**Six-axis arm for stacking and emptying paper sacks**

**Who needs it**
A rental firm hires out sack-handling cells to mills, mortar plants and feed stores for weeks at a time. Each hirer programs the arm anew, works it hard and sends it back dusty. The firm wants one floor-standing arm with a vacuum head.

**The work**
- Paper sacks up to 50 kg, some of them leaky
- Payload 88 kg at the tool flange, head included
- Lay sacks flat 2.2 m from the swivel axis, from a floor pallet up to a stack 1.8 m high, anywhere round the arm
- 450 sacks an hour, with half a turn between pick and stack
- Return to a point within 0.5 mm, for hirers' other heads

**Hard use**
- Turn a sack 270° either way; no pose may wind up or pinch a line
- A programming error must not drive the three main axes past their travel
- Hold any pose when power fails
- Indoors, 5 to 40 °C, heavy dust: IP54
- Exchange a worn wrist at the depot within half a shift

**Must fit**
- Tool flange to ISO 9409-1-80-6-M8
- Floor area 1 m x 1 m, anchored to concrete
- Complete unit no more than 1,050 kg, for the depot's truck
- Separate control cabinet, 3 x 400 V
- Air at 6 bar; a blower in the cell gives 25 kPa of vacuum

**Volume and cost**
- 400 a year
- Works cost below €26,000 without the cabinet

**Maker**
We are a robot builder with machining, sheet metal, welding, paint and assembly shops. Regular suppliers cover mouldings, forgings, extrusions, composites, all kinds of casting, gears, drives and electronics.

The designer's answer:

**Reach sets the torque**

I start from the highest sack. With the head pointing down, its lip will hang 483 mm below the wrist centre, so a 1.8 m stack puts that centre at 2,283 mm. I put the shoulder 1,150 mm above the floor (610 of pedestal, 540 of base and turret) and 320 mm ahead of the swivel axis. Links of 1,020 and 1,375 mm, with the forearm 210 mm above the elbow, stretch to 1,020 + √(1,375² + 210²) = 2,411 mm. At the stack's top that leaves √(2,411² − 1,133²) + 320 = 2,448 mm from the swivel axis, against 2,200 asked.

Stretched level, the payload alone, at the flange, loads the shoulder with 88 x 9.81 x 2.586 = 2,230 N m. With the links I estimate 5,180 N m, and 2,330 at the elbow. A balancer would relieve the shoulder, but it is one more wearing part on a hired machine. I use a 5,200 N m reducer instead and accept that little is left over.

That decision governs everything further out. The forearm is an aluminium tube. In iron, its 3,700 mm² section over 0.78 m would add about 13 kg, or some 210 N m at the shoulder, which has 20 to spare. The wrist motors can't sit at the wrist either: three of 6.7 kg, 1.39 m from the elbow, would add 275 N m to a joint with 70 in hand. They go behind the forearm, close to the elbow axis, and drive through it.

**Six drives**

Two-stage cycloidal reducers carry each joint on their own main bearings; at the bend, a thin ball bearing supports the fork's far cheek as well. The shoulder and elbow motors plug straight into ratios of 186 and 161. At 140 and 160°/s they run at 4,340 and 4,290 rpm, under their 4,500. The shoulder motor gives 35 x 186 = 6,510 N m before losses, for 5,200 rated.

The swivel needs an open middle for lines, so its motor stands to one side. A 36-tooth pinion drives a 92-tooth wheel on the input of a hollow 46:1 reducer. The mesh comes before the reducer on purpose. Its 0.12 mm of play at 115 mm radius, divided by 46, is 0.06 mm at 2.73 m; behind the reducer it would be 2.8 mm.

For the wrist, three pinion and wheel pairs (25:60, 30:55 and 35:50, module 2) all give 85 mm centres, so one milled plate locates all three motors. Roll turns the whole forearm. Bend goes through a 25 mm tube, and twist through a 12 mm shaft inside it. Over a free metre that shaft would whirl at about 1,450 rpm, and it has to run at 2,670. Three bronze bushes, some 320 mm apart, steady it in the stiffer tube, and the two together whirl only at about 3,900.

The elbow's peak torque tilts the roll joint with an estimated 3,600 N m, so its main bearings are rated for 4,400. Even if all of that reached the forearm's weakest section, 110 mm outside and 94 inside, the stress would be 3.6 x 10⁶ / 61,000 = 59 MPa. That leaves out the corners at its two flanges, which are still drawn sharp: they need radii, with the flange screws, now too close to the tube, moved outward to make room, and a sum of their own for fatigue.

**A full circle that still stops**

Working all round means ±180°, and a fixed stop would take its own width out of that. A dog on the turret therefore swings a lever to one side or the other. The lever meets a rubber buffer at 23° and an iron nose at 27°, a few degrees past the half turn. At the shoulder, a 50 mm pin in a urethane sleeve meets lugs on the turret; 11,000 N m at 205 mm is 54 kN. The elbow has a 24 mm pin against steel plates, without a pad, so it needs renewing after a crash at speed.

**Lines that never wind up**

A vacuum hose twisted in the swivel would soon crack. A fixed hose runs to a rotary union on the pedestal floor, and a 32 mm standpipe rises from it and turns with the turret. The motor cores hang beside it in loose copper braids, with about 0.7 m of length to take the twist. The encoder leads and tool lines share the sleeve.

At the head I could let everything turn with the flange, but valves and hoses would wind round it. Only the cup turns, on a spindle through a second union. The frame with valves and hose bracket rides on the union's stator, and a sheet stay holds it to the fork. The outer hose and conduit slide in flared rings, with 3,210 and 2,387 mm of free length to wrap the forearm a whole turn either way. The price is wide loops.

The cup's mouth is about 0.034 m², so 25 kPa gives 855 N on a 490 N sack. That is thin for leaky paper in a swing, so two air-driven needle grippers pin the sack as well. But a power cut stops the blower, and without air springs draw the needles back, so the sack can fall. Before release the grippers must lock their needles where they stand when air or current fails, and a test must show that the needles alone hold 50 kg while the brakes stop a full-speed swing; if it takes more of them, the head gets heavier. Held sideways, a 50 kg sack 0.56 m from the bend axis and the 12 kg head need about 315 N m, against 430 rated.

**What 400 a year buys**

The cost aim favours sand casting for the big links: patterns are cheap, and cores give closed boxes. Permanent moulds for an arm over a metre long would be hard to pay back at this volume. Lower arm, elbow housing and forearm are A356-T6. The lower arm's shank has an even 13 mm wall that thickens toward the shoulder hub, with draft from its parting. Base and turret are iron, since weight there costs no holding torque. Wrist base and fork are ductile iron, for stiff gear seats.

The pedestal is welded from 10 mm walls between a 25 mm floor plate and a 38 mm top, faced after welding. The walls weigh about 90 kg; cast in iron at twice the thickness they would add some 75 kg, over half of what the truck's limit leaves. The shoulder's peak torque across anchor rows 776 mm apart is 14 kN on two M20, 7 kN each. The arm's sideways thrust at shoulder height adds to that, and must be worked out before the anchors are chosen.

Spur gears are case-hardened 16MnCr5. Round parts are turned, plates milled, guides laser-cut. Motors, reducers, bevel gears, unions, bearings and seals are bought.

**Building and exchanging**

The swivel reducer goes into the base, the turret on top, and both onto the pedestal. Lower arm, elbow and forearm follow with their reducers. The long shafts are built on the bench and slide in from behind. The wrist is a bench-built unit with its shims already set. It plugs onto two splines and is held by eight M8 screws, so the depot can swap it without opening the forearm. A 320 mm hand hole in the pedestal gives access to harness, hose and union. All six motors come off from outside.

**Check against the brief**

- Payload 88 kg: not yet met, and to be tested. The shoulder has only 20 N m in hand by estimate, the elbow 70. At the swivel's peak torque, stretched out, the sharpest corners of the lower arm's root and the elbow housing's neck come to about 60 MPa, which is all I allow this casting for endless life. That is about the handbook's fatigue strength for sand-cast A356-T6, with nothing left for pores, and a crack there could bring the arm down. Before release both corners need larger radii, or thicker walls where the reducer's flange and the motor plate leave too little room, worked out to leave that reserve; any metal they add comes off the shoulder's 20 N m. Once that is used up, the shoulder needs a larger reducer, or the balancer after all. The model doesn't yet have these larger radii or thicker walls, nor the radii at the forearm's flanges, nor the grippers' needle lock.
- Reach: met, 2,448 mm at the top of the stack; lower layers are easier.
- All round: met, ±180°.
- 450 an hour: to be tested. If a loaded sack may take 6 m/s² along the swing and 6 outward at 2.2 m, the half turn takes about 2.5 s, and the empty return 1.6. That leaves 3.9 s of 8 for lifting and gripping.
- 0.5 mm: to be tested; the swivel mesh gives 0.06, the reducers add theirs.
- Sack turn: met, 360° either way.
- Lines free in every pose: to be tested. At the ends of the wrist's travel the conduit flexes to about 63 mm radius, and a job that goes there every cycle will wear it early. So it needs a longer loop, or has to be of a kind made to flex that tightly all its life.
- Overrun: stops on all three main axes; impact to be tested.
- Power failure: met for the arm's pose, not yet for the sack. The brakes hold 45 x 186 = 8,370 N m at the shoulder and 25 x 161 = 4,025 at the elbow, and the wrist's hold more than its rated torques.
- IP54 and temperature: joints and motors are sealed; to be tested.
- Wrist exchange: to be timed.
- Flange and supplies: met, with the standard's pattern and separate power, signal, air and vacuum connections.
- Floor area: met, 850 mm across; the anchors are still to be chosen.
- Mass: met, about 920 kg by estimate.
- Cost at 400 a year: not costed. Sand castings, the welded pedestal and bought drives serve it.

design.py (build123d, millimetres) builds the pieces and their assembly, and ends with product, the parts list, where each made piece names the folder of its shop programs. Its other words: bodies: what moves as one, the first standing still; joins: how the copies of a body hold; joints: a tree, each at 0 in the pose drawn; stops: copies that meet at the end of a range; couples: gears, screws, belts and cables; followers: pushed along until they touch; order: each copy with the way it comes from, and how far; show: about six seconds of the product at work; stands: false if it is held, hung or bolted down; mounted: what a wall, door or bench holds; pushed: stays until it is moved on; bends: pressed aside as the other moves; yearly: how many are made in a year; spec: the ratings, loads, sizes and flows of such a product; drives: what moves each axis; tools: tool points with their payload; harnesses: wires and cables with their ends, holds and runs, cut to length; tolerances: datums, sizes and fits that matter, by piece. Part 1 of 6:

FILE: design.py
"""Six-axis long-reach handling arm on its pedestal, with a vacuum head for sacks."""

import math
from bisect import bisect
from collections import defaultdict
from contextlib import contextmanager, nullcontext
from functools import cache
from itertools import accumulate
from typing import NamedTuple

from build123d import *


# ---------------------------------------------------------------- axes and pose
PEDESTAL_H = 610
SHOULDER_Y, SHOULDER_Z = 320, 540
ARM_LENGTH = 1020
ELBOW_OFFSET = 210
FOREARM_LENGTH = 1375
FLANGE_DISTANCE = 175
ARM_LEAN = 44  # back from upright
FOREARM_RISE = 22.5

BASE = Pos(0, 0, PEDESTAL_H)  # base and turret: on the swivel axis, in the mounting face
ARM = BASE * Pos(0, SHOULDER_Y, SHOULDER_Z) * Rot(ARM_LEAN, 0, 0)  # on the shoulder axis, z along the lower arm
ELBOW = ARM * Pos(0, 0, ARM_LENGTH) * Rot(FOREARM_RISE - ARM_LEAN, 0, 0)  # on the elbow axis, y along the forearm
WRIST = ELBOW * Pos(0, FOREARM_LENGTH, ELBOW_OFFSET)  # in the wrist centre
FORK = WRIST * Rot(-FOREARM_RISE, 0, 0)  # in the wrist centre, the flange toward -z

# ---------------------------------------------------------------- shop sizes
STOCK = 3  # machining allowance on castings
DRAFT = 1.2  # of their patterns, in degrees
CAST_TEMPER = "T6"  # the foundry solution-treats and ages the aluminium links
LEAD = 0.8  # lead-in chamfer of seats
PRESS = 0.02  # interference of hubs, rings and plugs
BEARING_FIT = 0.01  # shafts over, and seats under, a ball bearing's size
SLIP = 0.03  # pilots under their bores
BACKLASH = 0.06
SHIM_T = 0.5  # as drawn; each is picked for its gears' backlash
PITCH = {3: 0.5, 4: 0.7, 5: 0.8, 6: 1, 8: 1.25, 10: 1.5, 12: 1.75, 20: 2.5}
CLEAR = {3: 3.4, 4: 4.5, 5: 5.5, 6: 6.6, 8: 9, 10: 11, 12: 13.5, 20: 22}
HEAD = {3: 5.5, 4: 7, 5: 8.5, 6: 10, 8: 13, 10: 16, 12: 18, 20: 30}  # ISO 4762
SOCKET = {3: 2.5, 4: 3, 5: 4, 6: 5, 8: 6, 10: 8, 12: 10, 20: 17}
SINK = {3: 6.5, 4: 8, 5: 10, 6: 11, 8: 15, 10: 18, 12: 20, 20: 40}
KEY = {12: (4, 4, 2.5, 1.8), 19: (6, 6, 3.5, 2.8), 20: (6, 6, 3.5, 2.8), 24: (8, 7, 4, 3.3), 25: (5, 5, 3, 2.3),
       32: (10, 8, 5, 3.3), 40: (8, 7, 4, 3.3)}  # DIN 6885: width, height, depth in the shaft, depth in the hub

UP = (Align.CENTER, Align.CENTER, Align.MIN)
DOWN = (Align.CENTER, Align.CENTER, Align.MAX)
MIDDLE = ((0, 0),)
X, Y, Z = Vector(1, 0, 0), Vector(0, 1, 0), Vector(0, 0, 1)


def sind(a):
    return math.sin(math.radians(a))


def cosd(a):
    return math.cos(math.radians(a))


def facing(origin, out, across=None):
    """The frame of a face: z points out of it, x along across."""
    return Location(Plane(origin, across or (Y if abs(out.X) > 0.9 else X), out))


def lift(on, dz):
    return on * Pos(0, 0, dz)


def flip(on):
    return on * Rot(180, 0, 0)


def turn(on, angle):
    return on * Rot(0, 0, angle)


def ring(r, angles):
    return tuple((r * cosd(a), r * sind(a)) for a in angles)


def evenly(count, first=None):
    first = 180 / count if first is None else first
    return tuple(first + 360 * k / count for k in range(count))


def grid(dx, dy):
    return ((-dx, -dy), (dx, -dy), (dx, dy), (-dx, dy))


def spots(on, at):
    return [on * Pos(x, y, 0) for x, y in at]


# ---------------------------------------------------------------- features
class Cut(NamedTuple):
    """A machined feature. It starts at the finished face `on`, reaches `depth` into the piece and clears `over` above it."""
    kind: str
    on: Location
    at: tuple
    d: float
    depth: float = 0
    over: float = 0
    rough: float = 0  # the cast or drilled hole that is there before
    through: bool = False
    width: float = 0
    pitch: float = 0


def faced(on, d, rough=0, over=STOCK, at=MIDDLE):
    return Cut("face", on, at, d, 0, over, rough)


def flat(on, length, width, over=STOCK, at=MIDDLE):
    return Cut("flat", on, at, length, 0, over, width=width)


def backed(on, d, inner, over=STOCK):
    """The back of a flange, faced from its rim in to the inner diameter."""
    return Cut("back", on, MIDDLE, d, 0, over, inner)


def bored(on, d, depth, rough=0, through=False, at=MIDDLE):
    return Cut("bore", on, at, d, depth, 0, rough, through)


def milled(on, d, depth, rough=0, at=MIDDLE):
    """A round room that is cleared with an end mill, and fits nothing."""
    return Cut("room", on, at, d, depth, 0, rough)


def pocket(on, d, depth, rough=0, at=MIDDLE, over=0):
    return Cut("pocket", on, at, d, depth, over, rough)


def drilled(on, at, d, depth, through=True):
    return Cut("drill", on, at, d, depth, through=through)


def reamed(on, at, d, depth, through=False):
    return Cut("ream", on, at, d, depth, through=through)


def tapped(on, at, m, depth, through=False, pitch=0):
    return Cut("tap", on, at, m, depth, through=through, pitch=pitch or PITCH[m])


def machine(cuts):
    """Takes the features out of the piece that is being built."""
    for cut in cuts:
        if cut.kind == "back":
            turned(rim(cut.d, cut.rough, 0, cut.over + 0.5), cut.on, Mode.SUBTRACT)
            continue
        over = cut.over + 0.5 if cut.over else 0.5 * (cut.kind != "face")
        depth = cut.depth + 0.5 * cut.through
        with Locations(*spots(lift(cut.on, over), cut.at)):
            if cut.kind == "flat":
                Box(cut.d, cut.width, over, align=DOWN, mode=Mode.SUBTRACT)
            else:
                Cylinder(cut.d / 2, over + depth, align=DOWN, mode=Mode.SUBTRACT)
        if cut.kind == "ream" and not cut.through:  # the pilot drill's run-out
            r = cut.d / 2 - 0.05
            for hole in spots(lift(cut.on, -cut.depth), cut.at):
                turned([(0, 0), (r, 0), (r, -0.6), (0, -0.6 - 0.6 * r)], hole, Mode.SUBTRACT)
        if cut.kind == "bore":
            with Locations(*spots(cut.on, cut.at)):
                Cone(cut.d / 2 - LEAD, cut.d / 2 + LEAD, 2 * LEAD, align=DOWN, mode=Mode.SUBTRACT)


def barrel(on, d, z0, z1, mode=Mode.ADD, edge=0, at=MIDDLE, widest=None, pull=None):
    """A round boss or hole along the frame's z; edge rounds its rim at z1.
    On a pattern it stands along the pull and tapers from the level `widest`, or lies across the `pull` with leaning ends."""
    low, high = sorted((z0, z1))
    with BuildPart(mode=Mode.PRIVATE) as boss:
        if widest is None:
            with Locations((0, 0, low)):
                Cylinder(d / 2, high - low, align=UP)
        else:
            tapered(disc(d), Location(), low, high, widest)
        if edge:
            fillet(boss.edges().filter_by(GeomType.CIRCLE).sort_by(Axis.Z)[-1 if z1 > z0 else 0], edge)
        if pull:
            lean_ends(low, high, d / 2)
    with Locations(*spots(facing(on.position, on.z_axis.direction, pull) if pull else on, at)):
        add(boss.part, mode=mode)


def tapered(sketch, on, z0, z1, widest, mode=Mode.ADD):
    """Extrudes a sketch from z0 to z1 with draft: it has its full size at the level `widest`, or at the end nearest to that."""
    level = min(max(widest, z0), z1)
    with BuildPart(mode=Mode.PRIVATE) as lump:
        for face in (Pos(0, 0, level) * sketch).faces():
            for z in {z0, z1} - {level}:
                extrude(face if face.normal_at().Z * (z - level) > 0 else -face, abs(z - level), taper=DRAFT)
    with Locations(on):
        add(lump.part, mode=mode)


def lean_ends(z0, z1, reach):
    """Gives draft to the ends at z0 and z1 of what is being built, for a pull along x and a parting at x = 0."""
    tapered(outline(rectangle(-300, 300, z0, z1)), facing((0, 0, 0), X), -reach - 1, reach + 1, 0, Mode.INTERSECT)


def hollowed(body, hollows):
    """A casting: what its pattern forms, less what its cores leave."""
    with BuildPart() as casting:
        add(body)
        add(hollows, mode=Mode.SUBTRACT)
    return casting.part


def block(xs, ys, zs, r=0, along=Axis.Z, mode=Mode.ADD, on=Location()):
    """A block between two x, y and z; r rounds the edges along an axis, or all of them."""
    with BuildPart(mode=Mode.PRIVATE) as lump:
        with Locations((xs[0], ys[0], zs[0])):
            Box(xs[1] - xs[0], ys[1] - ys[0], zs[1] - zs[0], align=Align.MIN)
        if r:
            fillet(lump.edges().filter_by(along) if along else lump.edges(), r)
    with Locations(on):
        add(lump.part, mode=mode)


def turned(profile, on=Location(), mode=Mode.ADD):
    """Revolves a closed (radius, z) profile about the frame's z."""
    with BuildPart(mode=Mode.PRIVATE) as round_body:
        with BuildSketch(Plane.XZ):
            with BuildLine():
                Polyline(*profile, close=True)
            make_face()
        revolve(axis=Axis.Z)
    with Locations(on):
        add(round_body.part, mode=mode)


def outline(points, r=0):
    """A sketch of one polygon with rounded corners."""
    with BuildSketch(mode=Mode.PRIVATE) as sketch:
        with BuildLine():
            Polyline(*points, close=True)
        make_face()
        if r:
            fillet(sketch.vertices(), r)
    return sketch.sketch


def disc(d):
    with BuildSketch(mode=Mode.PRIVATE) as sketch:
        Circle(d / 2)
    return sketch.sketch


def oblong(r0, r1, distance):
    """A sketch round two circles: r0 at the origin, r1 toward -y."""
    a = math.degrees(math.asin((r0 - r1) / distance))
    top, low = (r0 * cosd(a), -r0 * sind(a)), (r1 * cosd(a), -distance - r1 * sind(a))
    with BuildSketch(mode=Mode.PRIVATE) as sketch:
        with BuildLine():
            ThreePointArc(top, (0, r0), (-top[0], top[1]))
            Line((-top[0], top[1]), (-low[0], low[1]))
            ThreePointArc((-low[0], low[1]), (0, -distance - r1), low)
            Line(low, top)
        make_face()
    return sketch.sketch


def slab(sketch, on, z0, z1, mode=Mode.ADD):
    """Extrudes a sketch in the frame, from z0 to z1."""
    extrude(lift(on, z0) * sketch, z1 - z0, dir=on.z_axis.direction, mode=mode)


def rim(outer, inner, z0, z1, edge=0):
    """The profile of a plain ring, or of a disc if inner is 0."""
    r, i, e = outer / 2, inner / 2, edge
    return [(i, z0), (r - e, z0), (r, z0 + e), (r, z1 - e), (r - e, z1), (i, z1)] if e else [(i, z0), (r, z0), (r, z1), (i, z1)]


def keyway(d, z0, z1):
    """The keyway of a hub, toward +x."""
    w, _, _, deep = KEY[d]
    block((0, d / 2 + deep), (-w / 2, w / 2), (z0, z1), mode=Mode.SUBTRACT)


def key_shape(d, z, length, mode, over=0):
    """A round-ended key, or its seat, in a shaft along z, toward +x."""
    w, h, deep, _ = KEY[d]
    with BuildSketch(Plane((d / 2 - deep, 0, z), Z, X), mode=Mode.PRIVATE) as sketch:
        SlotOverall(length, w)
    extrude(sketch.sketch, h + over, dir=X, mode=mode)


# ---------------------------------------------------------------- sculpted bodies
def section(x, y0, y1, z0, z1, n, mid, slope):
    """The outline across X at x: y0 to y1 wide at height mid, z0 to z1 high; n is 2 for an ellipse, 6 for nearly square."""
    y, half, edges = (y0 + y1) / 2, (y1 - y0) / 2, []
    for high in (z1 - mid, z0 - mid):
        lean = min(slope * abs(high), 0.6 * half)
        turns = [k * math.pi / 400 for k in range(401)]
        rise = [abs(math.sin(t)) ** (2 / n) if 0 < k < 400 else 0 for k, t in enumerate(turns)]
        fine = [Vector(x, y + (half - lean * r) * math.copysign(abs(math.cos(t)) ** (2 / n), math.cos(t)), mid + high * r) for t, r in zip(turns, rise)]
        run = [0, *accumulate((b - a).length for a, b in zip(fine, fine[1:]))]
        places = [(bisect(run, s := run[-1] * k / 12) - 1, s) for k in range(1, 12)]
        points = [fine[0], *(fine[i] + (fine[i + 1] - fine[i]) * ((s - run[i]) / (run[i + 1] - run[i])) for i, s in places), fine[-1]]
        ways = [Vector(0, -lean, way * high).normalized() * (run[-1] / 12) for way in (1, -1)]
        edges.append(Edge.make_spline(points, ways, parameters=list(range(13)), scale=False))
    return Wire(edges)


def even(rows, count):
    """Rows at even steps, on curves that pass through the given ones without overshoot."""
    steps = [math.hypot(b[0] - a[0], max(abs(v - u) for u, v in zip(a[1:5], b[1:5]))) for a, b in zip(rows, rows[1:])]
    rates = [[(v - u) / h for u, v in zip(a, b)] for a, b, h in zip(rows, rows[1:], steps)]
    slopes = [rates[0], *([2 * p * q / (p + q) if p * q > 0 else 0 for p, q in zip(a, b)] for a, b in zip(rates, rates[1:])), rates[-1]]
    out = []
    for i in range(count):
        s, k = i * sum(steps) / (count - 1), 0
        while k < len(steps) - 1 and s > steps[k]:
            s, k = s - steps[k], k + 1
        t, h = s / steps[k], steps[k]
        out.append([(1 + 2 * t) * (1 - t) ** 2 * a + t * (1 - t) ** 2 * h * p + t * t * (3 - 2 * t) * b + t * t * (t - 1) * h * q
                    for a, b, p, q in zip(rows[k], rows[k + 1], slopes[k], slopes[k + 1])])
    return out


def sculpted(rows, along, mid, wall=0, count=14, draft=1.5):
    """A smooth solid along Z or Y through rows (place, x0, x1, low, high, n), widest at x = mid; with wall, the room inside it."""
    at = Plane((0, 0, 0), along, -X if along == Z else X)
    way = at.z_dir.X
    rows = [(s, low + wall, high - wall, *sorted((way * (x0 + wall), way * (x1 - wall))), n) for s, x0, x1, low, high, n in rows]
    return Solid.make_loft([at * section(*row, way * mid, math.tan(math.radians(draft))) for row in even(rows, count)])


# ---------------------------------------------------------------- sheet metal
class Sheet(NamedTuple):
    """A flat blank. Its bends run along y: (x where the bend starts, angle)."""
    t: float
    corners: tuple
    holes: tuple = ()  # (diameter, points)
    windows: tuple = ()  # (x, y, length, width)
    bends: tuple = ()
    r: float = 6  # corner radius

    @property
    def inner(self):
        return 1.5 * self.t

    def allowance(self, angle):
        return math.radians(abs(angle)) * (self.inner + 0.43 * self.t)

    def leg(self, k):
        """Where the blank lies after its first k bends."""
        place = Location()
        for x, angle in self.bends[:k]:
            centre = self.t + self.inner if angle > 0 else -self.inner
            place = place * Pos(x, 0, centre) * Rot(0, -angle, 0) * Pos(-x - self.allowance(angle), 0, -centre)
        return place


WINDOW_R = 4


def folded(sheet):
    """Adds the blank, leg by leg and bend by bend, to the piece that is being built."""
    with BuildSketch(mode=Mode.PRIVATE) as blank:
        add(outline(sheet.corners, sheet.r) if sheet.corners else disc(2 * sheet.r))
        for d, at in sheet.holes:
            with Locations(*at):
                Circle(d / 2, mode=Mode.SUBTRACT)
        for x, y, length, width in sheet.windows:
            with Locations((x, y)):
                RectangleRounded(length, width, WINDOW_R, mode=Mode.SUBTRACT)
    far = 3000
    starts = [-far, *(x + sheet.allowance(angle) for x, angle in sheet.bends)]
    ends = [*(x for x, _ in sheet.bends), far]
    for k, (a, b) in enumerate(zip(starts, ends)):
        leg = blank.sketch & outline(((a, -far), (b, -far), (b, far), (a, far)))
        slab(leg, sheet.leg(k), 0, sheet.t)
        if k < len(sheet.bends):
            angle = sheet.bends[k][1]
            edge = [v.Y for v in leg.vertices() if abs(v.X - b) < 1e-4]
            cross = Plane((b, (min(edge) + max(edge)) / 2, sheet.t / 2), Y, X) * Face.make_rect(max(edge) - min(edge), sheet.t)
            hinge = Axis((b, 0, sheet.t + sheet.inner if angle > 0 else -sheet.inner), -Y if angle > 0 else Y)
            revolve(sheet.leg(k) * cross, hinge.located(sheet.leg(k)), abs(angle))


def rectangle(x0, x1, y0, y1):
    return ((x0, y0), (x1, y0), (x1, y1), (x0, y1))


def octagon(half, corner):
    a, b = half, half - corner
    return ((-b, -a), (b, -a), (a, -b), (a, b), (b, a), (-b, a), (-a, b), (-a, -b))


# ---------------------------------------------------------------- standard parts
@cache
def make_screw(m, length):
    """ISO 4762 socket cap screw, class 12.9."""
    tip, r = min(0.6, 0.12 * m), HEAD[m] / 2
    with BuildPart() as screw:
        turned([(0, -length), (m / 2 - tip, -length), (m / 2, tip - length), (m / 2, 0), (r, 0), (r, 0.9 * m), (r - 0.1 * m, m), (0, m)])
        with BuildSketch(Plane.XY.offset(m)):
            RegularPolygon(SOCKET[m] / 2, 6, major_radius=False)
        extrude(amount=-0.55 * m, mode=Mode.SUBTRACT)
    return screw.part


@cache
def make_ring(outer, inner, height, edge=0):
    """A washer, dowel pin or plain bearing ring."""
    with BuildPart() as part:
        turned(rim(outer, inner, 0, height, edge))
    return part.part


@cache
def make_diamond_pin(d, length, z0, z1):
    """A dowel that is relieved from z0 to z1 but for two lands toward y: beside a pilot it fixes the angle alone."""
    with BuildPart() as pin:
        turned(rim(d + PRESS, 0, 0, length, d / 10))
        turned(rim(2 * d, d - SLIP, z0, z1), mode=Mode.SUBTRACT)
        for side in (-1, 1):
            slab(outline([(side * x * d, y * d) for x, y in ((0.15, -0.5), (0.4, 0), (0.15, 0.5), (0.6, 0.5), (0.6, -0.5))]), Location(), z0, z1, Mode.SUBTRACT)
    return pin.part


BEARINGS = {"6001": (12, 28, 8), "6005": (25, 47, 12), "6201": (12, 32, 10), "6205": (25, 52, 15), "6814": (70, 90, 10)}


@cache
def make_bearing(size, outer):
    """One ring of a sealed ball bearing; the outer one carries the balls and seals."""
    bore, d, width = BEARINGS[size]
    split, lip = bore / 2 + 0.16 * (d - bore), d / 2 - 0.16 * (d - bore)
    with BuildPart() as bearing:
        if outer:
            turned([(split + 0.03, 0.4), (lip, 0.4), (lip, 0), (d / 2 - 0.3, 0), (d / 2, 0.3), (d / 2, width - 0.3), (d / 2 - 0.3, width),
                    (lip, width), (lip, width - 0.4), (split + 0.03, width - 0.4)])
        else:
            turned(rim(2 * split, bore, 0, width))
    return bearing.part


SLIM_SEAL, TUBE_SEAL, SPINDLE_SEAL = (12, 16, 3), (25, 52, 7), (32, 52, 7)  # shaft, bore, width


@cache
def make_seal(shaft, d, width, spread=0.125):
    """Rotary shaft seal. spread: the share of its section by which the shaft widens the lip; 0 draws it as fitted."""
    r, i = d / 2, shaft / 2
    lip = i - spread * (r - i)
    with BuildPart() as seal:
        turned([(i + 1, 0), (r, 0), (r, width), (r - 1.2, width), (r - 1.2, 1.5), (i + 2, 1.5), (i + 2, width - 1), (lip, width - 1), (lip, width - 2), (i + 1, width - 3)])
    return seal.part


@cache
def make_slim_seal():
    """The sealing ring that goes with a drawn cup needle bearing; the shaft widens its lip."""
    i, r, width = SLIM_SEAL[0] / 2, SLIM_SEAL[1] / 2, SLIM_SEAL[2]
    with BuildPart() as seal:
        turned([(i + 0.5, 0), (r, 0), (r, width), (r - 0.7, width), (r - 0.7, 1), (i + 0.8, 1), (i + 0.4, width - 0.4), (i - 0.25, width - 0.6), (i + 0.5, 1)])
    return seal.part


@cache
def make_o_ring(bore, cord):
    with BuildPart() as o_ring:
        Torus((bore + cord) / 2, cord / 2)
    return o_ring.part


@cache
def make_key(d, length):
    """DIN 6885 A key, drawn where it lies in a shaft along z."""
    with BuildPart() as key:
        key_shape(d, 0, length, Mode.ADD)
    return key.part


# DIN 471 and 472: thickness, groove, width, height of the lugs, plier holes, gap, width of a lug
CIRCLIPS = {12: (1, 11.5, 1.8, 3.3, 1.7, 3.3, 3.4), 25: (1.2, 23.9, 3, 4.4, 2, 4.2, 4), 47: (1.75, 49.5, 4.4, 6.4, 2.5, 7.3, 5)}


def circlip_groove(d, z, way=1):
    """The groove that begins at z: diameter, from, to."""
    t, groove, *_ = CIRCLIPS[d]
    return groove, *sorted((z, z + way * (t + 0.1)))


@cache
def make_shaft_circlip(d):
    t, groove, width, lug, hole, gap, wide = CIRCLIPS[d]
    inner, across = groove / 2, (gap + wide) / 2
    with BuildPart() as clip:
        with BuildSketch() as face:
            with Locations((0, 0.2 * width)):
                Circle(inner + 0.8 * width)  # off centre: the ring thins toward its lugs
            with Locations((-across, -0.6 * inner), (across, -0.6 * inner)):
                Rectangle(wide, inner + lug, align=(Align.CENTER, Align.MAX))
            Circle(inner + lug, mode=Mode.INTERSECT)
            Circle(inner, mode=Mode.SUBTRACT)
            Rectangle(gap, inner + 2 * lug, align=(Align.CENTER, Align.MAX), mode=Mode.SUBTRACT)
            fillet(face.vertices(), 0.15 * width)
            down = math.sqrt((inner + lug - hole) ** 2 - across ** 2)
            with Locations((-across, -down), (across, -down)):
                Circle(hole / 2, mode=Mode.SUBTRACT)
        extrude(amount=t)
    return clip.part


@cache
def make_bore_circlip(d):
    t, groove, width, lug, hole, gap, wide = CIRCLIPS[d]
    outer, across = groove / 2, (gap + wide) / 2
    reach = outer - lug + hole
    angle = math.degrees(math.asin(across / reach))
    with BuildPart() as clip:
        with BuildSketch() as face:
            Circle(outer + width)
            with Locations((0, -0.2 * width)):
                Circle(outer - 0.8 * width, mode=Mode.SUBTRACT)
            with Locations(Rot(0, 0, angle) * Pos(-gap / 4, -outer)):
                Rectangle(wide + gap / 2, 2 * lug)
            mirror(about=Plane.YZ)
            Circle(outer, mode=Mode.INTERSECT)
            Rectangle(gap, 2 * outer, align=(Align.CENTER, Align.MAX), mode=Mode.SUBTRACT)
            fillet(face.vertices(), 0.2 * width)
            with Locations((-across, -reach * cosd(angle)), (across, -reach * cosd(angle))):
                Circle(hole / 2, mode=Mode.SUBTRACT)
        extrude(amount=t)
    return clip.part


SNAP_RING = (13.8, 11.4, 1)  # a ring without lugs for a 12 mm shaft, as fitted: outside, groove, thickness


@cache
def make_snap_ring():
    with BuildPart() as clip:
        turned(rim(*SNAP_RING[:2], 0, SNAP_RING[2]))
        block((0, SNAP_RING[0]), (-1, 1), (0, SNAP_RING[2]), mode=Mode.SUBTRACT)
    return clip.part


WAVE_SPRING, SMALL_WAVE_SPRING = (51.6, 43.5, 0.6, 2.4), (27.7, 23.1, 0.3, 2)  # outside, inside, thickness, working height


@cache
def make_wave_spring(outer, inner, t, high):
    edges = [Edge.make_spline([(x, y, (high - t) / 2 * (1 + cosd(3 * a))) for a in evenly(36, 0) for x, y in ring(d / 2, [a])], periodic=True) for d in (inner, outer)]
    with BuildPart() as spring:
        extrude(Face.make_surface_from_curves(*edges), t, dir=Z)
    return spring.part


THICK_WASHERS = {8: (23, 8.4, 4), 12: (35, 13, 5)}  # DIN 6340
SMALL_WASHERS = {8: (15, 8.4, 1.6), 12: (20, 13, 2)}  # ISO 7092
END_WASHER, SERRATED_WASHER = (16, 4.3, 1.2), (11, 6.4, 0.7)
SHIMS = {12: 18, 20: 28, 42: 52}  # DIN 988: inside, outside
PLUG_M, PLUG_PITCH, PLUG_LENGTH = 10, 1, 8


def grease_port(on, depth, through=True, at=MIDDLE):
    return tapped(on, at, PLUG_M, depth, through, PLUG_PITCH)


@cache
def make_grease_plug(collar=3):
    """DIN 908 screw plug; without a collar DIN 906, whose taper is not drawn."""
    with BuildPart() as plug:
        turned([(0, -PLUG_LENGTH), (4.4, -PLUG_LENGTH), (5, 0.6 - PLUG_LENGTH), (5, 0), (0, 0)])
        if collar:
            barrel(Location(), 14, 0, collar)
        with BuildSketch(Plane.XY.offset(collar)):
            RegularPolygon(2.5, 6, major_radius=False)
        extrude(amount=-5, mode=Mode.SUBTRACT)
    return plug.part


# ---------------------------------------------------------------- servo motors
class Motor(NamedTuple):
    """AC servo with brake and encoder. The flange face is z = 0, the shaft points to +z."""
    name: str
    flange: float
    thick: float
    circle: float  # of the four screws
    m: int
    pilot: float
    d: float
    length: float
    cap: float
    shaft: int
    shaft_length: float
    end_m: int
    rotor: float
    stack: float
    brake: int  # N m
    plug: str
    grams: tuple  # frame, stator, rotor, brake, encoder, bearing, seal

    @property
    def holes(self):
        return ring(self.circle / 2, evenly(4))

    @property
    def square(self):
        """The two large sizes have a square frame, the small one a round can."""
        return self.flange > 120

    @property
    def stator_z(self):
        return -self.thick - 8

    @property
    def brake_z(self):
        return self.stator_z - self.stack - 22

    @property
    def sockets(self):
        """The mouths of the power and the encoder socket; those of a small motor look back, the others sideways."""
        power, encoder = Vector(self.d / 2 + 15, 0, 20 - self.length), Vector(self.cap / 2 + 9, 0, -self.length - CAP_H / 2)
        return [facing(power, -Y), facing(encoder, -Y)] if self.square else [facing(power - 20 * Z, -Z), facing(encoder - 16 * Z, -Z)]


CAP_H, PILOT_H, SHOULDER_H, O_CORD = 32, 4, 7, 2.5
MAIN_MOTOR = Motor("AC servo motor 5.5 kW, 35 N m, 4500 rpm", 180, 16, 200, 12, 114.3, 164, 164, 104, 32, 55, 12, 110, 86, 45, "M23 8", (4200, 6400, 7900, 2100, 110, 230, 5))
ELBOW_MOTOR = Motor("AC servo motor 3.4 kW, 18 N m, 4500 rpm", 130, 14, 145, 8, 110, 130, 190, 90, 24, 45, 8, 76, 108, 25, "M23 8", (3100, 5150, 4750, 1200, 110, 200, 4))
WRIST_MOTOR = Motor("AC servo motor 1.6 kW, 5.3 N m, 4500 rpm", 110, 10, 130, 8, 95, 106, 148, 76, 19, 40, 8, 60, 64, 8, "M17 7", (1800, 2100, 1900, 650, 110, 170, 3))
END_THREAD = 20  # depth of the thread in a motor shaft's end


def square_frame(motor):
    """A block with a channel for each screw, cooling grooves, the seam of the brake's shield, and the encoder's cap."""
    r, back, notch = motor.d / 2, -motor.length, motor.holes[0][0] - HEAD[motor.m] / 2 - 2
    corner = ((r, notch), (notch, notch), (notch, r))
    with BuildPart(mode=Mode.PRIVATE) as frame:
        slab(outline([(x * cosd(a) - y * sind(a), x * sind(a) + y * cosd(a)) for a in evenly(4, 0) for x, y in corner], 6), Location(), back, -motor.thick)
        chamfer(frame.faces().sort_by(Axis.Z)[0].edges(), 3)
        for angle in evenly(4, 0):
            side = Rot(0, 0, angle)
            for y in (-0.5 * r, -0.3 * r, 0.3 * r, 0.5 * r):
                block((r - 3, r), (y - 3, y + 3), (motor.stator_z - motor.stack, motor.stator_z), mode=Mode.SUBTRACT, on=side)
            block((r - 1, r), (-r, r), (motor.brake_z + 6, motor.brake_z + 8), mode=Mode.SUBTRACT, on=side)
        block((-motor.cap / 2, motor.cap / 2), (-motor.cap / 2, motor.cap / 2), (back - CAP_H, back + 10), 8, None)
    return frame.part


@cache
def make_motor_frame(motor):
    r, back, journal = motor.d / 2, -motor.length, motor.shaft + 8
    with BuildPart() as frame:
        with BuildSketch():
            RectangleRounded(motor.flange, motor.flange, 0.13 * motor.flange)
            with Locations(*motor.holes):
                Circle(CLEAR[motor.m] / 2, mode=Mode.SUBTRACT)
        extrude(amount=-motor.thick)
        if motor.square:
            add(square_frame(motor))
        else:
            barrel(Location(), motor.d, -motor.thick, back, edge=5)
            barrel(Location(), motor.cap, back, back - CAP_H, edge=8)
            with BuildSketch(Plane.XY.offset(motor.stator_z)):  # cooling grooves
                with PolarLocations(r, 20, 9):
                    Rectangle(6, 0.045 * motor.d)
            extrude(amount=-motor.stack, mode=Mode.SUBTRACT)
        barrel(Location(), motor.pilot - SLIP, 0, PILOT_H, edge=0.8)
        power, encoder = motor.sockets
        block((-26, 13), (-13, 13), (-38, -12), 4, on=power)
        barrel(power, int(motor.plug[1:3]), -14, 0)
        block((-20, 8), (-8, 8), (-26, -10), 2, on=encoder)
        barrel(encoder, 12, -12, 0)
        turned(rim(motor.pilot + 2 * O_CORD + 3, motor.pilot + 1, -0.8 * O_CORD, 0), mode=Mode.SUBTRACT)
        barrel(Location(), motor.d - 14, motor.stator_z, motor.brake_z + 6, Mode.SUBTRACT)
        barrel(Location(), motor.d - 24, motor.brake_z, motor.brake_z - 24, Mode.SUBTRACT)
        barrel(Location(), motor.cap - 8, back, back - CAP_H + 4, Mode.SUBTRACT)
        barrel(Location(), journal + 1, PILOT_H, back, Mode.SUBTRACT)
        barrel(Location(), journal + 28, motor.stator_z, motor.stator_z + 14, Mode.SUBTRACT)
        barrel(Location(), journal + 14, PILOT_H, PILOT_H - 7, Mode.SUBTRACT)
    return frame.part


@cache
def make_motor_stator(motor):
    r, i, z = motor.d / 2 - 7, motor.rotor / 2 + 0.6, motor.stator_z
    with BuildPart() as stator:
        turned([(i + 2, z), (r - 4, z), (r - 4, z - 8), (r, z - 8), (r, z - 8 - motor.stack), (r - 4, z - 8 - motor.stack), (r - 4, z - 16 - motor.stack),
                (i + 2, z - 16 - motor.stack), (i + 2, z - 8 - motor.stack), (i, z - 8 - motor.stack), (i, z - 8), (i + 2, z - 8)])
    return stator.part


@cache
def make_motor_rotor(motor):
    """Shaft with its magnet core, brake disc and key."""
    journal, z = motor.shaft + 8, motor.stator_z - 8
    with BuildPart() as rotor:
        turned(rim(motor.shaft, 0, 0, motor.shaft_length, 0.5))
        barrel(Location(), journal, -motor.length + 1, SHOULDER_H)
        barrel(Location(), 10, -motor.length + 1, -motor.length - 16)
        barrel(Location(), motor.rotor, z, z - motor.stack)
        barrel(Location(), motor.d - 40, motor.brake_z - 1, motor.brake_z - 5)
        key_shape(motor.shaft, (SHOULDER_H + motor.shaft_length) / 2, motor.shaft_length - 16, Mode.ADD)
        barrel(Location(), motor.end_m, motor.shaft_length, motor.shaft_length - END_THREAD, Mode.SUBTRACT)
    return rotor.part


@cache
def make_motor_brake(motor):
    with BuildPart() as brake:
        turned(rim(motor.d - 24, motor.shaft + 10, motor.brake_z - 24, motor.brake_z - 5.2))
    return brake.part


@cache
def make_motor_encoder(motor):
    with BuildPart() as encoder:
        barrel(Location(), 58, -motor.length, -motor.length - 22, edge=2)
        barrel(Location(), 10.4, -motor.length, -motor.length - 17, Mode.SUBTRACT)
    return encoder.part


@cache
def make_motor_bearing(motor):
    with BuildPart() as bearing:
        turned(rim(motor.shaft + 36, motor.shaft + 8.06, motor.stator_z + 1, motor.stator_z + 14))
    return bearing.part


@cache
def make_motor_seal(motor):
    with BuildPart() as seal:
        with Locations(Pos(0, 0, PILOT_H - 7)):
            add(make_seal(motor.shaft + 8, motor.shaft + 22, 7))
    return seal.part


# ---------------------------------------------------------------- cycloidal reducers
class Reducer(NamedTuple):
    """Two-stage cycloidal reducer with its main bearings. The case's mounting face is z = 0."""
    name: str
    ratio: int
    flange: tuple  # diameter, thickness
    spigot: tuple  # diameter, length below the mounting face
    body: tuple  # diameter, top
    carrier: tuple  # diameter, bottom, top
    pilot: tuple  # diameter, height; below the carrier if negative
    case_screws: tuple  # radius, size, angles
    carrier_screws: tuple
    sunk: float  # counterbore of screws that pass through the carrier; 0 if it is tapped
    sleeve: tuple  # the input in the carrier: diameter, bottom, top
    bearings: tuple  # z of each main bearing
    grams: tuple  # case, carrier, input, bearing, seal

    @property
    def case_holes(self):
        return ring(self.case_screws[0], self.case_screws[2])

    @property
    def carrier_holes(self):
        return ring(self.carrier_screws[0], self.carrier_screws[2])

    @property
    def thread(self):
        return 2 * self.carrier_screws[1]

    @property
    def race(self):
        """Radial half width and height of a main bearing."""
        return (4.5, 14) if self.carrier[0] > 180 else (5, 15) if self.carrier[0] > 150 else (2.5, 7)


S_GEAR = Reducer("hollow cycloidal reducer 3300 N m, 46 to 1, angular contact main bearings", 46, (390, 32), (330, 30), (336, 58), (306, -30, 73), (244, 5),
                 (180, 12, evenly(16)), (138, 12, tuple(range(36, 325, 24))), 13, (150, 10, 85), (-22, 32), (15400, 43500, 5400, 900, 20))
L_GEAR = Reducer("cycloidal reducer 5200 N m, 186 to 1, angular contact main bearings", 186, (330, 28), (280, 44), (284, 42), (260, -46, 46), (110, 5),
                 (153.5, 12, evenly(18)), (118, 12, tuple(90 * k + a for k in range(4) for a in (-24, -8, 8, 24))), 0, (52, -52, 62), (-36, 4), (9400, 35500, 1350, 780, 15))
U_GEAR = Reducer("cycloidal reducer 2400 N m, 161 to 1, angular contact main bearings", 161, (278, 22), (230, 16), (232, 44), (206, -14, 74), (0, 0),
                 (127, 10, evenly(16)), (76, 12, tuple(120 * k + a for k in range(3) for a in (-36, -18, 0, 18, 36))), 0, (42, -28, 66), (-8, 18), (6300, 20500, 870, 610, 10))
# The roll's frame size is set by the long forearm: with the rated load, the elbow's peak torque tilts it with 3600 N m
R_GEAR = Reducer("hollow cycloidal reducer size 220, 600 N m, 43 to 1, roller main bearings for 4400 N m of tilt", 43, (220, 22), (182, 22), (184, 48), (166, -20, 54), (100, 5),
                 (101, 8, evenly(12)), (69, 8, evenly(10)), 0, (52, -40, 44), (-16, 22), (3700, 10600, 1150, 480, 10))
B_GEAR = Reducer("cycloidal reducer 450 N m, 34 to 1, angular contact main bearings", 34, (190, 14), (152, 36), (0, 14), (134, -40, 16), (84, -4),
                 (86, 6, evenly(12)), (55, 8, evenly(8)), 8, (30, -46, 21), (-24, 0), (2350, 5200, 380, 110, 8))
T_GEAR = Reducer("cycloidal reducer 250 N m, 43 to 1, angular contact main bearings", 43, (138, 12), (102, 6), (116, 36), (96, 2, 37), (50, 3),
                 (63.5, 6, evenly(8)), (36, 10, (60, 120, 240, 300)), 0, (20, -6, 30), (6, 20), (1550, 1800, 120, 75, 6))
SLEEVE_BORE, S_WHEEL_BORE, S_WHEEL_SCREWS = 104, 114, ring(66, evenly(8))
R_WHEEL_BORE, R_INPUT_BORE = 40, 28
BRIDGES = {L_GEAR: (270, -44, -47, -52), B_GEAR: (144, 14, 17, 21)}  # where the case turns, it steadies the input's free end: diameter, face, bridge
B_STUB_D, SMALL_SHAFT = 20, 12
INPUT_STUBS = {R_GEAR: (R_WHEEL_BORE, 18), B_GEAR: (B_STUB_D, 22), T_GEAR: (SMALL_SHAFT, 14)}  # diameter, length
INPUT_KEYS = {gear: (d, gear.sleeve[1] - length / 2, length - 4) for gear, (d, length) in INPUT_STUBS.items()}  # shaft, middle, length

CASE_PORTS = {S_GEAR: facing((196, 0, 16), X), T_GEAR: facing((61, 0, 23), X)}  # where the old grease leaves
CARRIER_PINS = {U_GEAR: (12, 14, ((-76, 0),)), T_GEAR: (8, 9, ((-40, 0),))}  # dowel hole: diameter, depth, place


def seal_levels(gear):
    """The output seal lies at the case's end toward the carrier's mounting face; the swivel's reducer is open below, and has a second."""
    low, high = -gear.spigot[1], gear.body[1] - 6
    return (low, high) if gear is S_GEAR else (low,) if gear.pilot[1] < 0 else (high,)


@cache
def make_reducer_case(gear):
    (carrier, bottom, top), (half, high) = gear.carrier, gear.race
    with BuildPart() as case:
        turned(rim(gear.flange[0], 0, 0, gear.flange[1], 1))
        barrel(Location(), gear.spigot[0] - SLIP, 0, -gear.spigot[1], edge=1)
        if gear.body[0]:
            barrel(Location(), gear.body[0], 0, gear.body[1], edge=1)
        barrel(Location(), carrier + 1, bottom - 1 if bottom > 0 else bottom - 10, top + 10, Mode.SUBTRACT)
        if gear in BRIDGES:
            d, face, z0, z1 = BRIDGES[gear]
            turned(rim(d, carrier + 1, *sorted((face, z1))))
            block((1.5 - d / 2, d / 2 - 1.5), (-10, 10), sorted((z0, z1)), on=Rot(0, 0, FOREARM_RISE))
            barrel(Location(), gear.sleeve[0] + 12, z0, z1)
        barrel(Location(), gear.sleeve[0] + 1, -100, 100, Mode.SUBTRACT)
        for z in gear.bearings:
            barrel(Location(), carrier + 2 * half, z, z + high, Mode.SUBTRACT)
        for z in seal_levels(gear):
            barrel(Location(), carrier + 8, z, z + 6, Mode.SUBTRACT)
        if gear in CASE_PORTS:
            port = CASE_PORTS[gear]
            barrel(port, 18, -5, 0)
            barrel(port, PLUG_M, 0, -PLUG_LENGTH - 1, Mode.SUBTRACT)
            barrel(port, 5, 0, carrier / 2 - port.position.X, Mode.SUBTRACT)
        turned(rim(gear.spigot[0] + 2 * O_CORD + 3, gear.spigot[0] + 1, 0, 0.8 * O_CORD), mode=Mode.SUBTRACT)
        barrel(Location(), CLEAR[gear.case_screws[1]], 0, gear.flange[1], Mode.SUBTRACT, at=gear.case_holes)
    return case.part


@cache
def make_reducer_carrier(gear):
    """The carrier with its crankshafts and lobed discs, which stay undrawn."""
    (d, bottom, top), (pilot, high), m = gear.carrier, gear.pilot, gear.carrier_screws[1]
    with BuildPart() as carrier:
        turned(rim(d - SLIP, 0, bottom, top, 0.8))
        if pilot:
            face = top if high > 0 else bottom
            barrel(Location(), pilot - SLIP, face, face + high, edge=0.8)
        barrel(Location(), gear.sleeve[0] + 0.1, bottom - 10, top + 10, Mode.SUBTRACT)
        barrel(Location(), gear.sleeve[0] + 8.2, collar_z(gear) - 0.05, collar_z(gear) + 6.05, Mode.SUBTRACT)
        for z in gear.bearings:
            turned(rim(d + 2, d - 2 * gear.race[0] - 0.06, z - 0.03, z + gear.race[1] + 0.03), mode=Mode.SUBTRACT)
        if gear.sunk:
            barrel(Location(), CLEAR[m], bottom, top, Mode.SUBTRACT, at=gear.carrier_holes)
            far, way = (bottom, 1) if high > 0 else (top, -1)
            barrel(Location(), SINK[m], far, far + way * gear.sunk, Mode.SUBTRACT, at=gear.carrier_holes)
        else:
            barrel(Location(), m, top, top - gear.thread, Mode.SUBTRACT, at=gear.carrier_holes)
        if gear in CARRIER_PINS:
            pin, depth, at = CARRIER_PINS[gear]
            barrel(Location(), pin + 0.02, top, top - depth, Mode.SUBTRACT, at=at)
    return carrier.part


def collar_z(gear):
    return (max(gear.sleeve[1], gear.carrier[1]) + min(gear.sleeve[2], gear.carrier[2])) // 2 - 3


@cache
def make_reducer_input(gear):
    d, bottom, top = gear.sleeve
    with BuildPart() as shaft:
        turned(rim(d, 0, bottom, top))
        barrel(Location(), d + 8, collar_z(gear), collar_z(gear) + 6)
        if gear is S_GEAR:
            barrel(Location(), S_WHEEL_BORE - SLIP, top, top + 20, edge=0.8)
            barrel(Location(), SLEEVE_BORE, bottom, top + 20, Mode.SUBTRACT)
            barrel(Location(), 6, top, top - 14, Mode.SUBTRACT, at=S_WHEEL_SCREWS)
        elif gear in (L_GEAR, U_GEAR):
            motor, mouth, way = (MAIN_MOTOR, top, -1) if gear is L_GEAR else (ELBOW_MOTOR, bottom, 1)
            barrel(Location(), motor.shaft + SLIP, mouth, mouth + way * motor.shaft_length, Mode.SUBTRACT)
            keyway(motor.shaft, *sorted((mouth, mouth + way * motor.shaft_length)))
        else:
            stub, length = INPUT_STUBS[gear]
            barrel(Location(), stub + BEARING_FIT, bottom, bottom - length, edge=0.5)
            key_shape(*INPUT_KEYS[gear], Mode.SUBTRACT)
            if gear is R_GEAR:
                barrel(Location(), R_INPUT_BORE, bottom - length, top, Mode.SUBTRACT)
    return shaft.part


@cache
def make_reducer_bearing(gear):
    return make_ring(gear.carrier[0] + 2 * gear.race[0], gear.carrier[0] - 2 * gear.race[0], gear.race[1])


@cache
def make_reducer_seal(gear):
    return make_seal(gear.carrier[0] - SLIP, gear.carrier[0] + 8, 6)


# ---------------------------------------------------------------- gears
class Gear(NamedTuple):
    """A spur gear along z, with a tooth gap and the keyway toward +x."""
    module: float
    teeth: int
    face: tuple  # z of the teeth
    bore: float
    hub: float = 0
    length: float = 0  # of hub and teeth together
    keyed: bool = True
    recess: tuple = (0, 0)  # diameter and depth at the far end, for an end screw or a bearing
    tight: float = 0  # of the bore, under its size
    seat: bool = False  # the recess is ground for a bearing

    @property
    def tip(self):
        return self.module * (self.teeth + 2)

    @property
    def top(self):
        return self.length or self.face[1]


def half_gap(module, teeth, r, play):
    """Half the angle of a tooth gap at radius r, in degrees."""
    pressure = math.radians(20)
    a = math.acos(min(1, module * teeth / 2 * math.cos(pressure) / r))
    return math.degrees(math.pi / 2 / teeth + play / module / teeth - math.tan(pressure) + pressure + math.tan(a) - a)


def toothed(module, teeth):
    """A sketch of involute teeth."""
    pitch = module * teeth / 2
    root, tip, step = pitch - 1.25 * module, pitch + module, 360 / teeth
    low = max(pitch - 0.9 * module, pitch * cosd(20))
    flank = [(r, half_gap(module, teeth, r, BACKLASH)) for r in (low, (low + tip) / 2, tip)]
    floor = math.degrees(0.3 * module / root)
    with BuildSketch(mode=Mode.PRIVATE) as sketch:
        with BuildLine():
            for k in range(teeth):
                def at(r, a):
                    return r * cosd(k * step + a), r * sind(k * step + a)
                Polyline(at(flank[0][0], -flank[0][1]), at(root, -floor), at(root, floor), at(*flank[0]))
                ThreePointArc(*(at(r, a) for r, a in flank))
                Line(at(*flank[2]), at(tip, step - flank[2][1]))
                ThreePointArc(*(at(r, step - a) for r, a in reversed(flank)))
        make_face()
    return sketch.sketch


SPLINE_MODULE = 0.8


def spline_bore(teeth):
    """The corners of the hole that takes an involute spline."""
    pitch = SPLINE_MODULE * teeth / 2
    radii = (pitch * cosd(20), pitch, pitch + 0.5 * SPLINE_MODULE, pitch + 1.1 * SPLINE_MODULE)
    flank, step = [(r, half_gap(SPLINE_MODULE, teeth, r, -SLIP)) for r in radii], 360 / teeth
    return [ring(r, [k * step + a])[0] for k in range(teeth) for r, a in flank + [(r, step - a) for r, a in reversed(flank)]]


def gear_profile(gear):
    """The turned blank: its outside from z = 0 up, and its bore from z = 0 up."""
    (z0, z1), tip, hub, bore, e = gear.face, gear.tip / 2, gear.hub / 2, (gear.bore - gear.tight) / 2, 0.5
    outside = [(hub - e, 0), (hub, e), (hub, z0)] if z0 else []
    outside += [(tip, z0), (tip, z1)]
    outside += [(hub, z1), (hub, gear.top - e), (hub - e, gear.top)] if gear.top > z1 else []
    d, deep = gear.recess
    inside = [(bore + e, 0), (bore, e)] + ([(bore, gear.top - deep), (d / 2, gear.top - deep), (d / 2, gear.top)] if d else [(bore, gear.top - e), (bore + e, gear.top)])
    return outside, inside


@cache
def spur_gear(gear):
    outside, inside = gear_profile(gear)
    with BuildPart() as wheel:
        slab(toothed(gear.module, gear.teeth), Location(), *gear.face)
        if gear.hub:
            turned(rim(gear.hub, 0, 0, gear.top, 0.5) if gear.top > gear.face[1] and gear.face[0] else
                   [(0, 0), *outside[:3], (0, gear.face[0])] if gear.face[0] else [(0, gear.face[1]), *outside[-3:], (0, gear.top)])
        turned([(0, 0), *inside, (0, gear.top)], mode=Mode.SUBTRACT)
        if gear.keyed:
            keyway(gear.bore, 0, gear.top)
        else:
            machine(S_WHEEL_CUTS)
    return wheel.part


class Bevel(NamedTuple):
    """A straight bevel gear of module 2 for shafts at right angles: its apex is the origin, its back toward -z."""
    teeth: int
    mate: int
    width: float
    bore: float
    hub: float
    front: float  # its two faces, from the apex
    back: float
    key: float  # length of the keyway, from the back


BEVEL_MODULE, BEVEL_PLAY = 2, 0.08


@cache
def make_bevel(gear):  # flanks of flat facets
    m, cone = BEVEL_MODULE, math.degrees(math.atan2(gear.teeth, gear.mate))
    pitch, reach = m * gear.teeth / 2, m * math.hypot(gear.teeth, gear.mate) / 2
    virtual, inner = pitch / cosd(cone), 1 - gear.width / reach

    def on_back(rise, side=0):
        return Vector(pitch + rise * cosd(cone), side, -m * gear.mate / 2 + rise * sind(cone))

    flank = []
    for rise in (-1.25, -0.6, -0.2, 0.2, 0.6, 1):
        r = virtual + rise * m
        half = 90 * m / virtual - half_gap(m, 2 * virtual / m, r, BEVEL_PLAY)
        flank.append((r * cosd(half) - virtual, r * sind(half)))
    flank.insert(0, (-1.7 * m, flank[0][1]))
    heel = [on_back(rise, -side) for rise, side in flank] + [on_back(rise, side) for rise, side in reversed(flank)]
    tooth = Solid.make_loft([Wire.make_polygon([p * f for p in heel]) for f in (0.998, inner + 0.002)], ruled=True)
    root, web = on_back(-1.25 * m), on_back(-2.6 * m)
    toe = root * inner
    with BuildPart() as bevel:
        turned([(0, -gear.front), (toe.X - 1.5, -gear.front), (toe.X, toe.Z), (root.X, root.Z), (web.X, web.Z), (gear.hub / 2, web.Z - 0.5), (gear.hub / 2, -gear.back), (0, -gear.back)])
        with PolarLocations(0, gear.teeth, 180 / gear.teeth):
            add(tooth)
        barrel(Location(), gear.bore, 0, -gear.back, Mode.SUBTRACT)
        keyway(gear.bore, -gear.back, gear.key - gear.back)
    return bevel.part


# ---------------------------------------------------------------- pedestal
FLOOR_T, TOP_T, TOP_STOCK, SIDE_T = 25, 38, 2, 10
SIDE_LOW, SIDE_HIGH = (335, 75), (258, 50)  # inside: half width and corner, at the floor plate and under the top plate
SIDE_RISE = PEDESTAL_H - TOP_T - FLOOR_T - 1.4
FOOT_HOLES = grid(192.5, 160) + grid(160, 192.5)
FOOT_PINS = ((195, 115), (-195, -115))
FLOOR_TOP, UNION_SCREWS = Pos(0, 0, FLOOR_T), ring(49, evenly(4))
FLOOR_PLATE = Sheet(FLOOR_T, octagon(425, 100), ((200, ((0, -190), (0, 190))),))  # for grouting
FLOOR_PLATE_CUTS = [drilled(FLOOR_TOP, grid(388, 200) + grid(200, 388), CLEAR[20], FLOOR_T), tapped(FLOOR_TOP, UNION_SCREWS, 8, 16)]  # for the anchors and the rotary union
TOP_PLATE = Sheet(TOP_T + TOP_STOCK, octagon(277, 50), ((370, MIDDLE),))
TOP_PLATE_CUTS = [flat(Pos(0, 0, TOP_T), 560, 560, TOP_STOCK), tapped(Pos(0, 0, TOP_T), FOOT_HOLES, 20, TOP_T, True), reamed(Pos(0, 0, TOP_T), FOOT_PINS, 12, 18)]


def wall(low, high, low_half, high_half):
    """A leaning plate at the pedestal's back, and where it stands: its distances from the middle and half widths, below and above."""
    length = math.hypot(SIDE_RISE, low - high)
    sheet = Sheet(SIDE_T, ((-low_half, 0), (low_half, 0), (high_half, length), (-high_half, length)), r=0)
    return sheet, Pos(0, -low, FLOOR_T) * Rot(math.degrees(math.atan2(SIDE_RISE, low - high)), 0, 0)

SIDE_PLATE, SIDE_PLACE = wall(SIDE_LOW[0], SIDE_HIGH[0], SIDE_LOW[0] - SIDE_LOW[1], SIDE_HIGH[0] - SIDE_HIGH[1])
CORNER_PLATE, CORNER_PLACE = wall(*((2 * half - corner) * cosd(45) for half, corner in (SIDE_LOW, SIDE_HIGH)), SIDE_LOW[1] * cosd(45), SIDE_HIGH[1] * cosd(45))
# Harness, hose and union are fitted and renewed through a hand hole in the front wall
HAND_HOLE, HAND_HOLE_D, HAND_HOLE_SCREWS = Pos(0, 275, SIDE_T), 320, ring(175, evenly(6, 0))
FRONT_PLATE = SIDE_PLATE._replace(holes=((HAND_HOLE_D, ((0, HAND_HOLE.position.Y),)),))
FRONT_PLATE_CUTS = [tapped(HAND_HOLE, HAND_HOLE_SCREWS, 6, SIDE_T, True)]
HAND_HOLE_COVER = Sheet(3, (), ((CLEAR[6], HAND_HOLE_SCREWS),), r=188)


@cache
def sheet_piece(sheet, *cuts):
    with BuildPart() as part:
        folded(sheet)
        machine(cuts)
    return part.part


# ---------------------------------------------------------------- base
FOOT, FOOT_T, FOOT_SEAT = 455, 30, 28
DRUM_D, DRUM_WALL, DECK_Z, DECK_T = 418, 16, 165, 30
BOX_W, BOX_Y, BOX_Z, BOX_WALL = 400, (-378, -228), (6, 200), 11
BASE_PARTING = 14
BULKHEAD, BULKHEAD_T = facing((0, -214, 0), -Y), 12  # it shuts the box off from the open drum; its y points up
HARNESS_PASS, HOSE_PASS, PASS_D = (-65, 75), (88, 66), 58
S_CASE = facing((0, 0, DECK_Z), Z)
BOX_FACE = facing((0, BOX_Y[0], sum(BOX_Z) / 2), -Y)
BOX_SCREWS = grid(181, 81) + grid(62, 81)
EARTH_SEAT = facing((-152, BOX_Y[1] - BOX_WALL - 14, 60), -Y)
# The turret's dog swings a lever to one side or the other, so the swivel is stopped only beyond a full turn. The lever meets a rubber buffer first,
# and then an iron nose that stands right behind the dog, while the dog still bears on it with its whole thickness.
LEVER_SEAT, LEVER_W, STOP_T, PIVOT_COLLAR, PIVOT_SPIGOT = Pos(0, -320, 212), 44, 20, 2, (20, 10)
LEVER_TOUCH, LEVER_SWING = 23, 27  # degrees to the buffer and to the nose
BUFFER_ARM, STOP_NOSE = 62, (87, 112)  # along the lever, from its pivot
LEVER_BUFFER = (40, 20, 23)  # diameter, height, length of its M8 stud
BUFFER_SEATS = [turn(LEVER_SEAT, -side * LEVER_TOUCH) * facing((side * (LEVER_W / 2 + LEVER_BUFFER[1]), BUFFER_ARM, PIVOT_COLLAR + STOP_T / 2), -side * X) * Rot(side * DRAFT, 0, 0)
                for side in (-1, 1)]
MARK_RIBS, MARK_RIB_R = (22, 168), 222
BASE_CUTS = [
    flat(facing((0, 0, 0), -Z, Y), FOOT + 2, FOOT + 2),
    faced(S_CASE, S_GEAR.flange[0] + 6, S_GEAR.spigot[0] - 2 * STOCK),
    bored(S_CASE, S_GEAR.spigot[0], DECK_T, S_GEAR.spigot[0] - 2 * STOCK, True),
    faced(Pos(0, 0, FOOT_SEAT), SINK[20], over=FOOT_T - FOOT_SEAT, at=FOOT_HOLES),
    flat(BOX_FACE, BOX_W + 12, BOX_Z[1] - BOX_Z[0] + 6),
    tapped(S_CASE, S_GEAR.case_holes, 12, DECK_T, True),
    drilled(Pos(0, 0, FOOT_SEAT), FOOT_HOLES, CLEAR[20], FOOT_SEAT),
    reamed(Pos(0, 0, FOOT_T), FOOT_PINS, 12, FOOT_T, True),
    tapped(BOX_FACE, BOX_SCREWS, 6, 14, True),
    tapped(LEVER_SEAT, MIDDLE, 12, 42, True),
    reamed(LEVER_SEAT, MIDDLE, PIVOT_SPIGOT[0], PIVOT_SPIGOT[1] + 1),
    *(tapped(seat, MIDDLE, 8, LEVER_BUFFER[2] + 2) for seat in BUFFER_SEATS),
    tapped(EARTH_SEAT, MIDDLE, 6, 13)]


@cache
def base_body():
    (back, front), (low, high), here = BOX_Y, BOX_Z, Location()
    spread = (high - BASE_PARTING) * math.tan(math.radians(DRAFT))
    with BuildPart(mode=Mode.PRIVATE) as box:
        tapered(outline(rectangle(-BOX_W / 2 - spread, BOX_W / 2 + spread, back - 20, front + spread)), here, low, high, BASE_PARTING)
        fillet(box.faces().sort_by(Axis.Z)[-1].edges().filter_by(Axis.Y), 8)
        block((-BOX_W, BOX_W), (back - 30, back - STOCK), (0, high + 1), mode=Mode.SUBTRACT)
    with BuildSketch(mode=Mode.PRIVATE) as foot:
        RectangleRounded(FOOT, FOOT, 12)
        with Locations((FOOT / 2 + 6, 0), (-FOOT / 2 - 6, 0)):  # reliefs between the corner pads
            RectangleRounded(36, 290, 12, mode=Mode.SUBTRACT)
        with Locations(*grid(*FOOT_PINS[0])):  # pads of the pins
            Circle(30)
        fillet([v for v in foot.vertices() if abs(abs(v.X) - (FOOT / 2 - 12)) < 0.1 and abs(v.Y) < 140], 3)
    with BuildPart() as base:
        tapered(foot.sketch, here, -STOCK, FOOT_T, BASE_PARTING)
        barrel(here, DRUM_D, FOOT_T, DECK_Z + STOCK, widest=FOOT_T)
        fillet([e for e in base.edges().filter_by(GeomType.CIRCLE) if abs(e.radius - DRUM_D / 2) < 0.1 and abs(e.center().Z - FOOT_T) < 0.1], 5)
        tapered(outline(rectangle(-139, 139, front - 10, -140)), here, low, DECK_Z - 6, BASE_PARTING)
        add(box.part)
        for seat, side in zip(BUFFER_SEATS, (-1, 1)):
            on = facing(seat.position, Z, turn(LEVER_SEAT, -side * LEVER_TOUCH).x_axis.direction * side)
            rise, slope = seat.position.Z - high + 5, math.tan(math.radians(DRAFT))
            tapered(outline(rectangle(-rise * slope, 42, -30, 30), 4), on, -rise, 26, -rise)
            nose = sorted((side * (LEVER_W / 2 - (rise - STOP_T / 2) * slope), side * 82))
            tapered(outline(rectangle(*nose, *STOP_NOSE), 3), lift(turn(LEVER_SEAT, -side * LEVER_SWING), PIVOT_COLLAR + STOP_T / 2), -rise, 22, -rise)
        barrel(LEVER_SEAT, 56, -16, 0, edge=4, widest=-16)
        for angle in MARK_RIBS:
            tapered(outline(rectangle(195, MARK_RIB_R, -17, 17), 7), Rot(0, 0, angle), BASE_PARTING, 205, BASE_PARTING)
        barrel(S_CASE, S_GEAR.flange[0] + 10, STOCK, 50, Mode.SUBTRACT, widest=50)
    return base.part


@cache
def base_hollows():
    (back, front), (low, high), half, wall = BOX_Y, BOX_Z, BOX_W / 2, BULKHEAD.position.Y
    with BuildPart() as hollows:
        block((BOX_WALL - half, half - BOX_WALL), (back + 14, front - BOX_WALL), (low + BOX_WALL, high - BOX_WALL), 5, None)
        block((-135, 135), (back + 26, front), (LEVER_SEAT.position.Z - 42, high), 10, Axis.Y, Mode.SUBTRACT)  # the roof is thicker under the stop
        barrel(EARTH_SEAT, 24, -16, 0, Mode.SUBTRACT)
        block((24 - half, half - 24), (back - 10, back + 20), (low + 22, high - 22), 10, Axis.Y)
        for ys in ((front - 20, wall), (wall + BULKHEAD_T, -100)):
            block((-125, 125), ys, (low + BOX_WALL, DECK_Z - DECK_T - 5), 8, Axis.Y)
        barrel(BULKHEAD, PASS_D, 1, -BULKHEAD_T - 1, at=(HARNESS_PASS, HOSE_PASS))
        barrel(Location(), DRUM_D - 2 * DRUM_WALL, -10, DECK_Z - DECK_T, edge=5)
        barrel(Location(), S_GEAR.spigot[0] - 2 * STOCK, 0, DECK_Z + 10)
    return hollows.part


@cache
def base_casting():
    return hollowed(base_body(), base_hollows())


@cache
def make_base():
    with BuildPart() as base:
        add(base_casting())
        machine(BASE_CUTS)
    return base.part


# ---------------------------------------------------------------- turret
S_MOTOR_ANGLE = -25  # so that the lower arm can lie back
S_WHEEL = Gear(2.5, 92, (0, 22), S_WHEEL_BORE, keyed=False)
S_PINION = Gear(2.5, 36, (39, 65), MAIN_MOTOR.shaft, 56, recess=(42, 16))
S_CENTRES = S_WHEEL.module * (S_WHEEL.teeth + S_PINION.teeth) / 2
S_WHEEL_CUTS = [pocket(Pos(0, 0, 22), SINK[6], 7, CLEAR[6], S_WHEEL_SCREWS), drilled(Pos(0, 0, 22), S_WHEEL_SCREWS, CLEAR[6], 22)]
S_CARRIER = turn(S_CASE, S_MOTOR_ANGLE)
TURRET_FOOT = flip(lift(S_CARRIER, S_GEAR.carrier[2]))
TABLE_Z, TABLE_FACE, TABLE_HALF, TABLE_Y = (278, 316), 320, 215, (-235, 190)
GEAR_ROOM = 38
TABLE = Pos(0, 0, TABLE_FACE)
S_MOTOR_SEAT = TABLE * Pos(*ring(S_CENTRES, [S_MOTOR_ANGLE])[0], 0)
HUB_X, L_MOTOR_X, COWL_X, RING_D, RECESS_D = -16, -88, -86, 344, 292
SHOULDER = facing((0, SHOULDER_Y, SHOULDER_Z), -X)
L_CARRIER = lift(SHOULDER, -HUB_X)
L_FACE = flip(lift(L_CARRIER, L_GEAR.carrier[2]))
L_MOTOR_SEAT = lift(SHOULDER, -L_MOTOR_X)
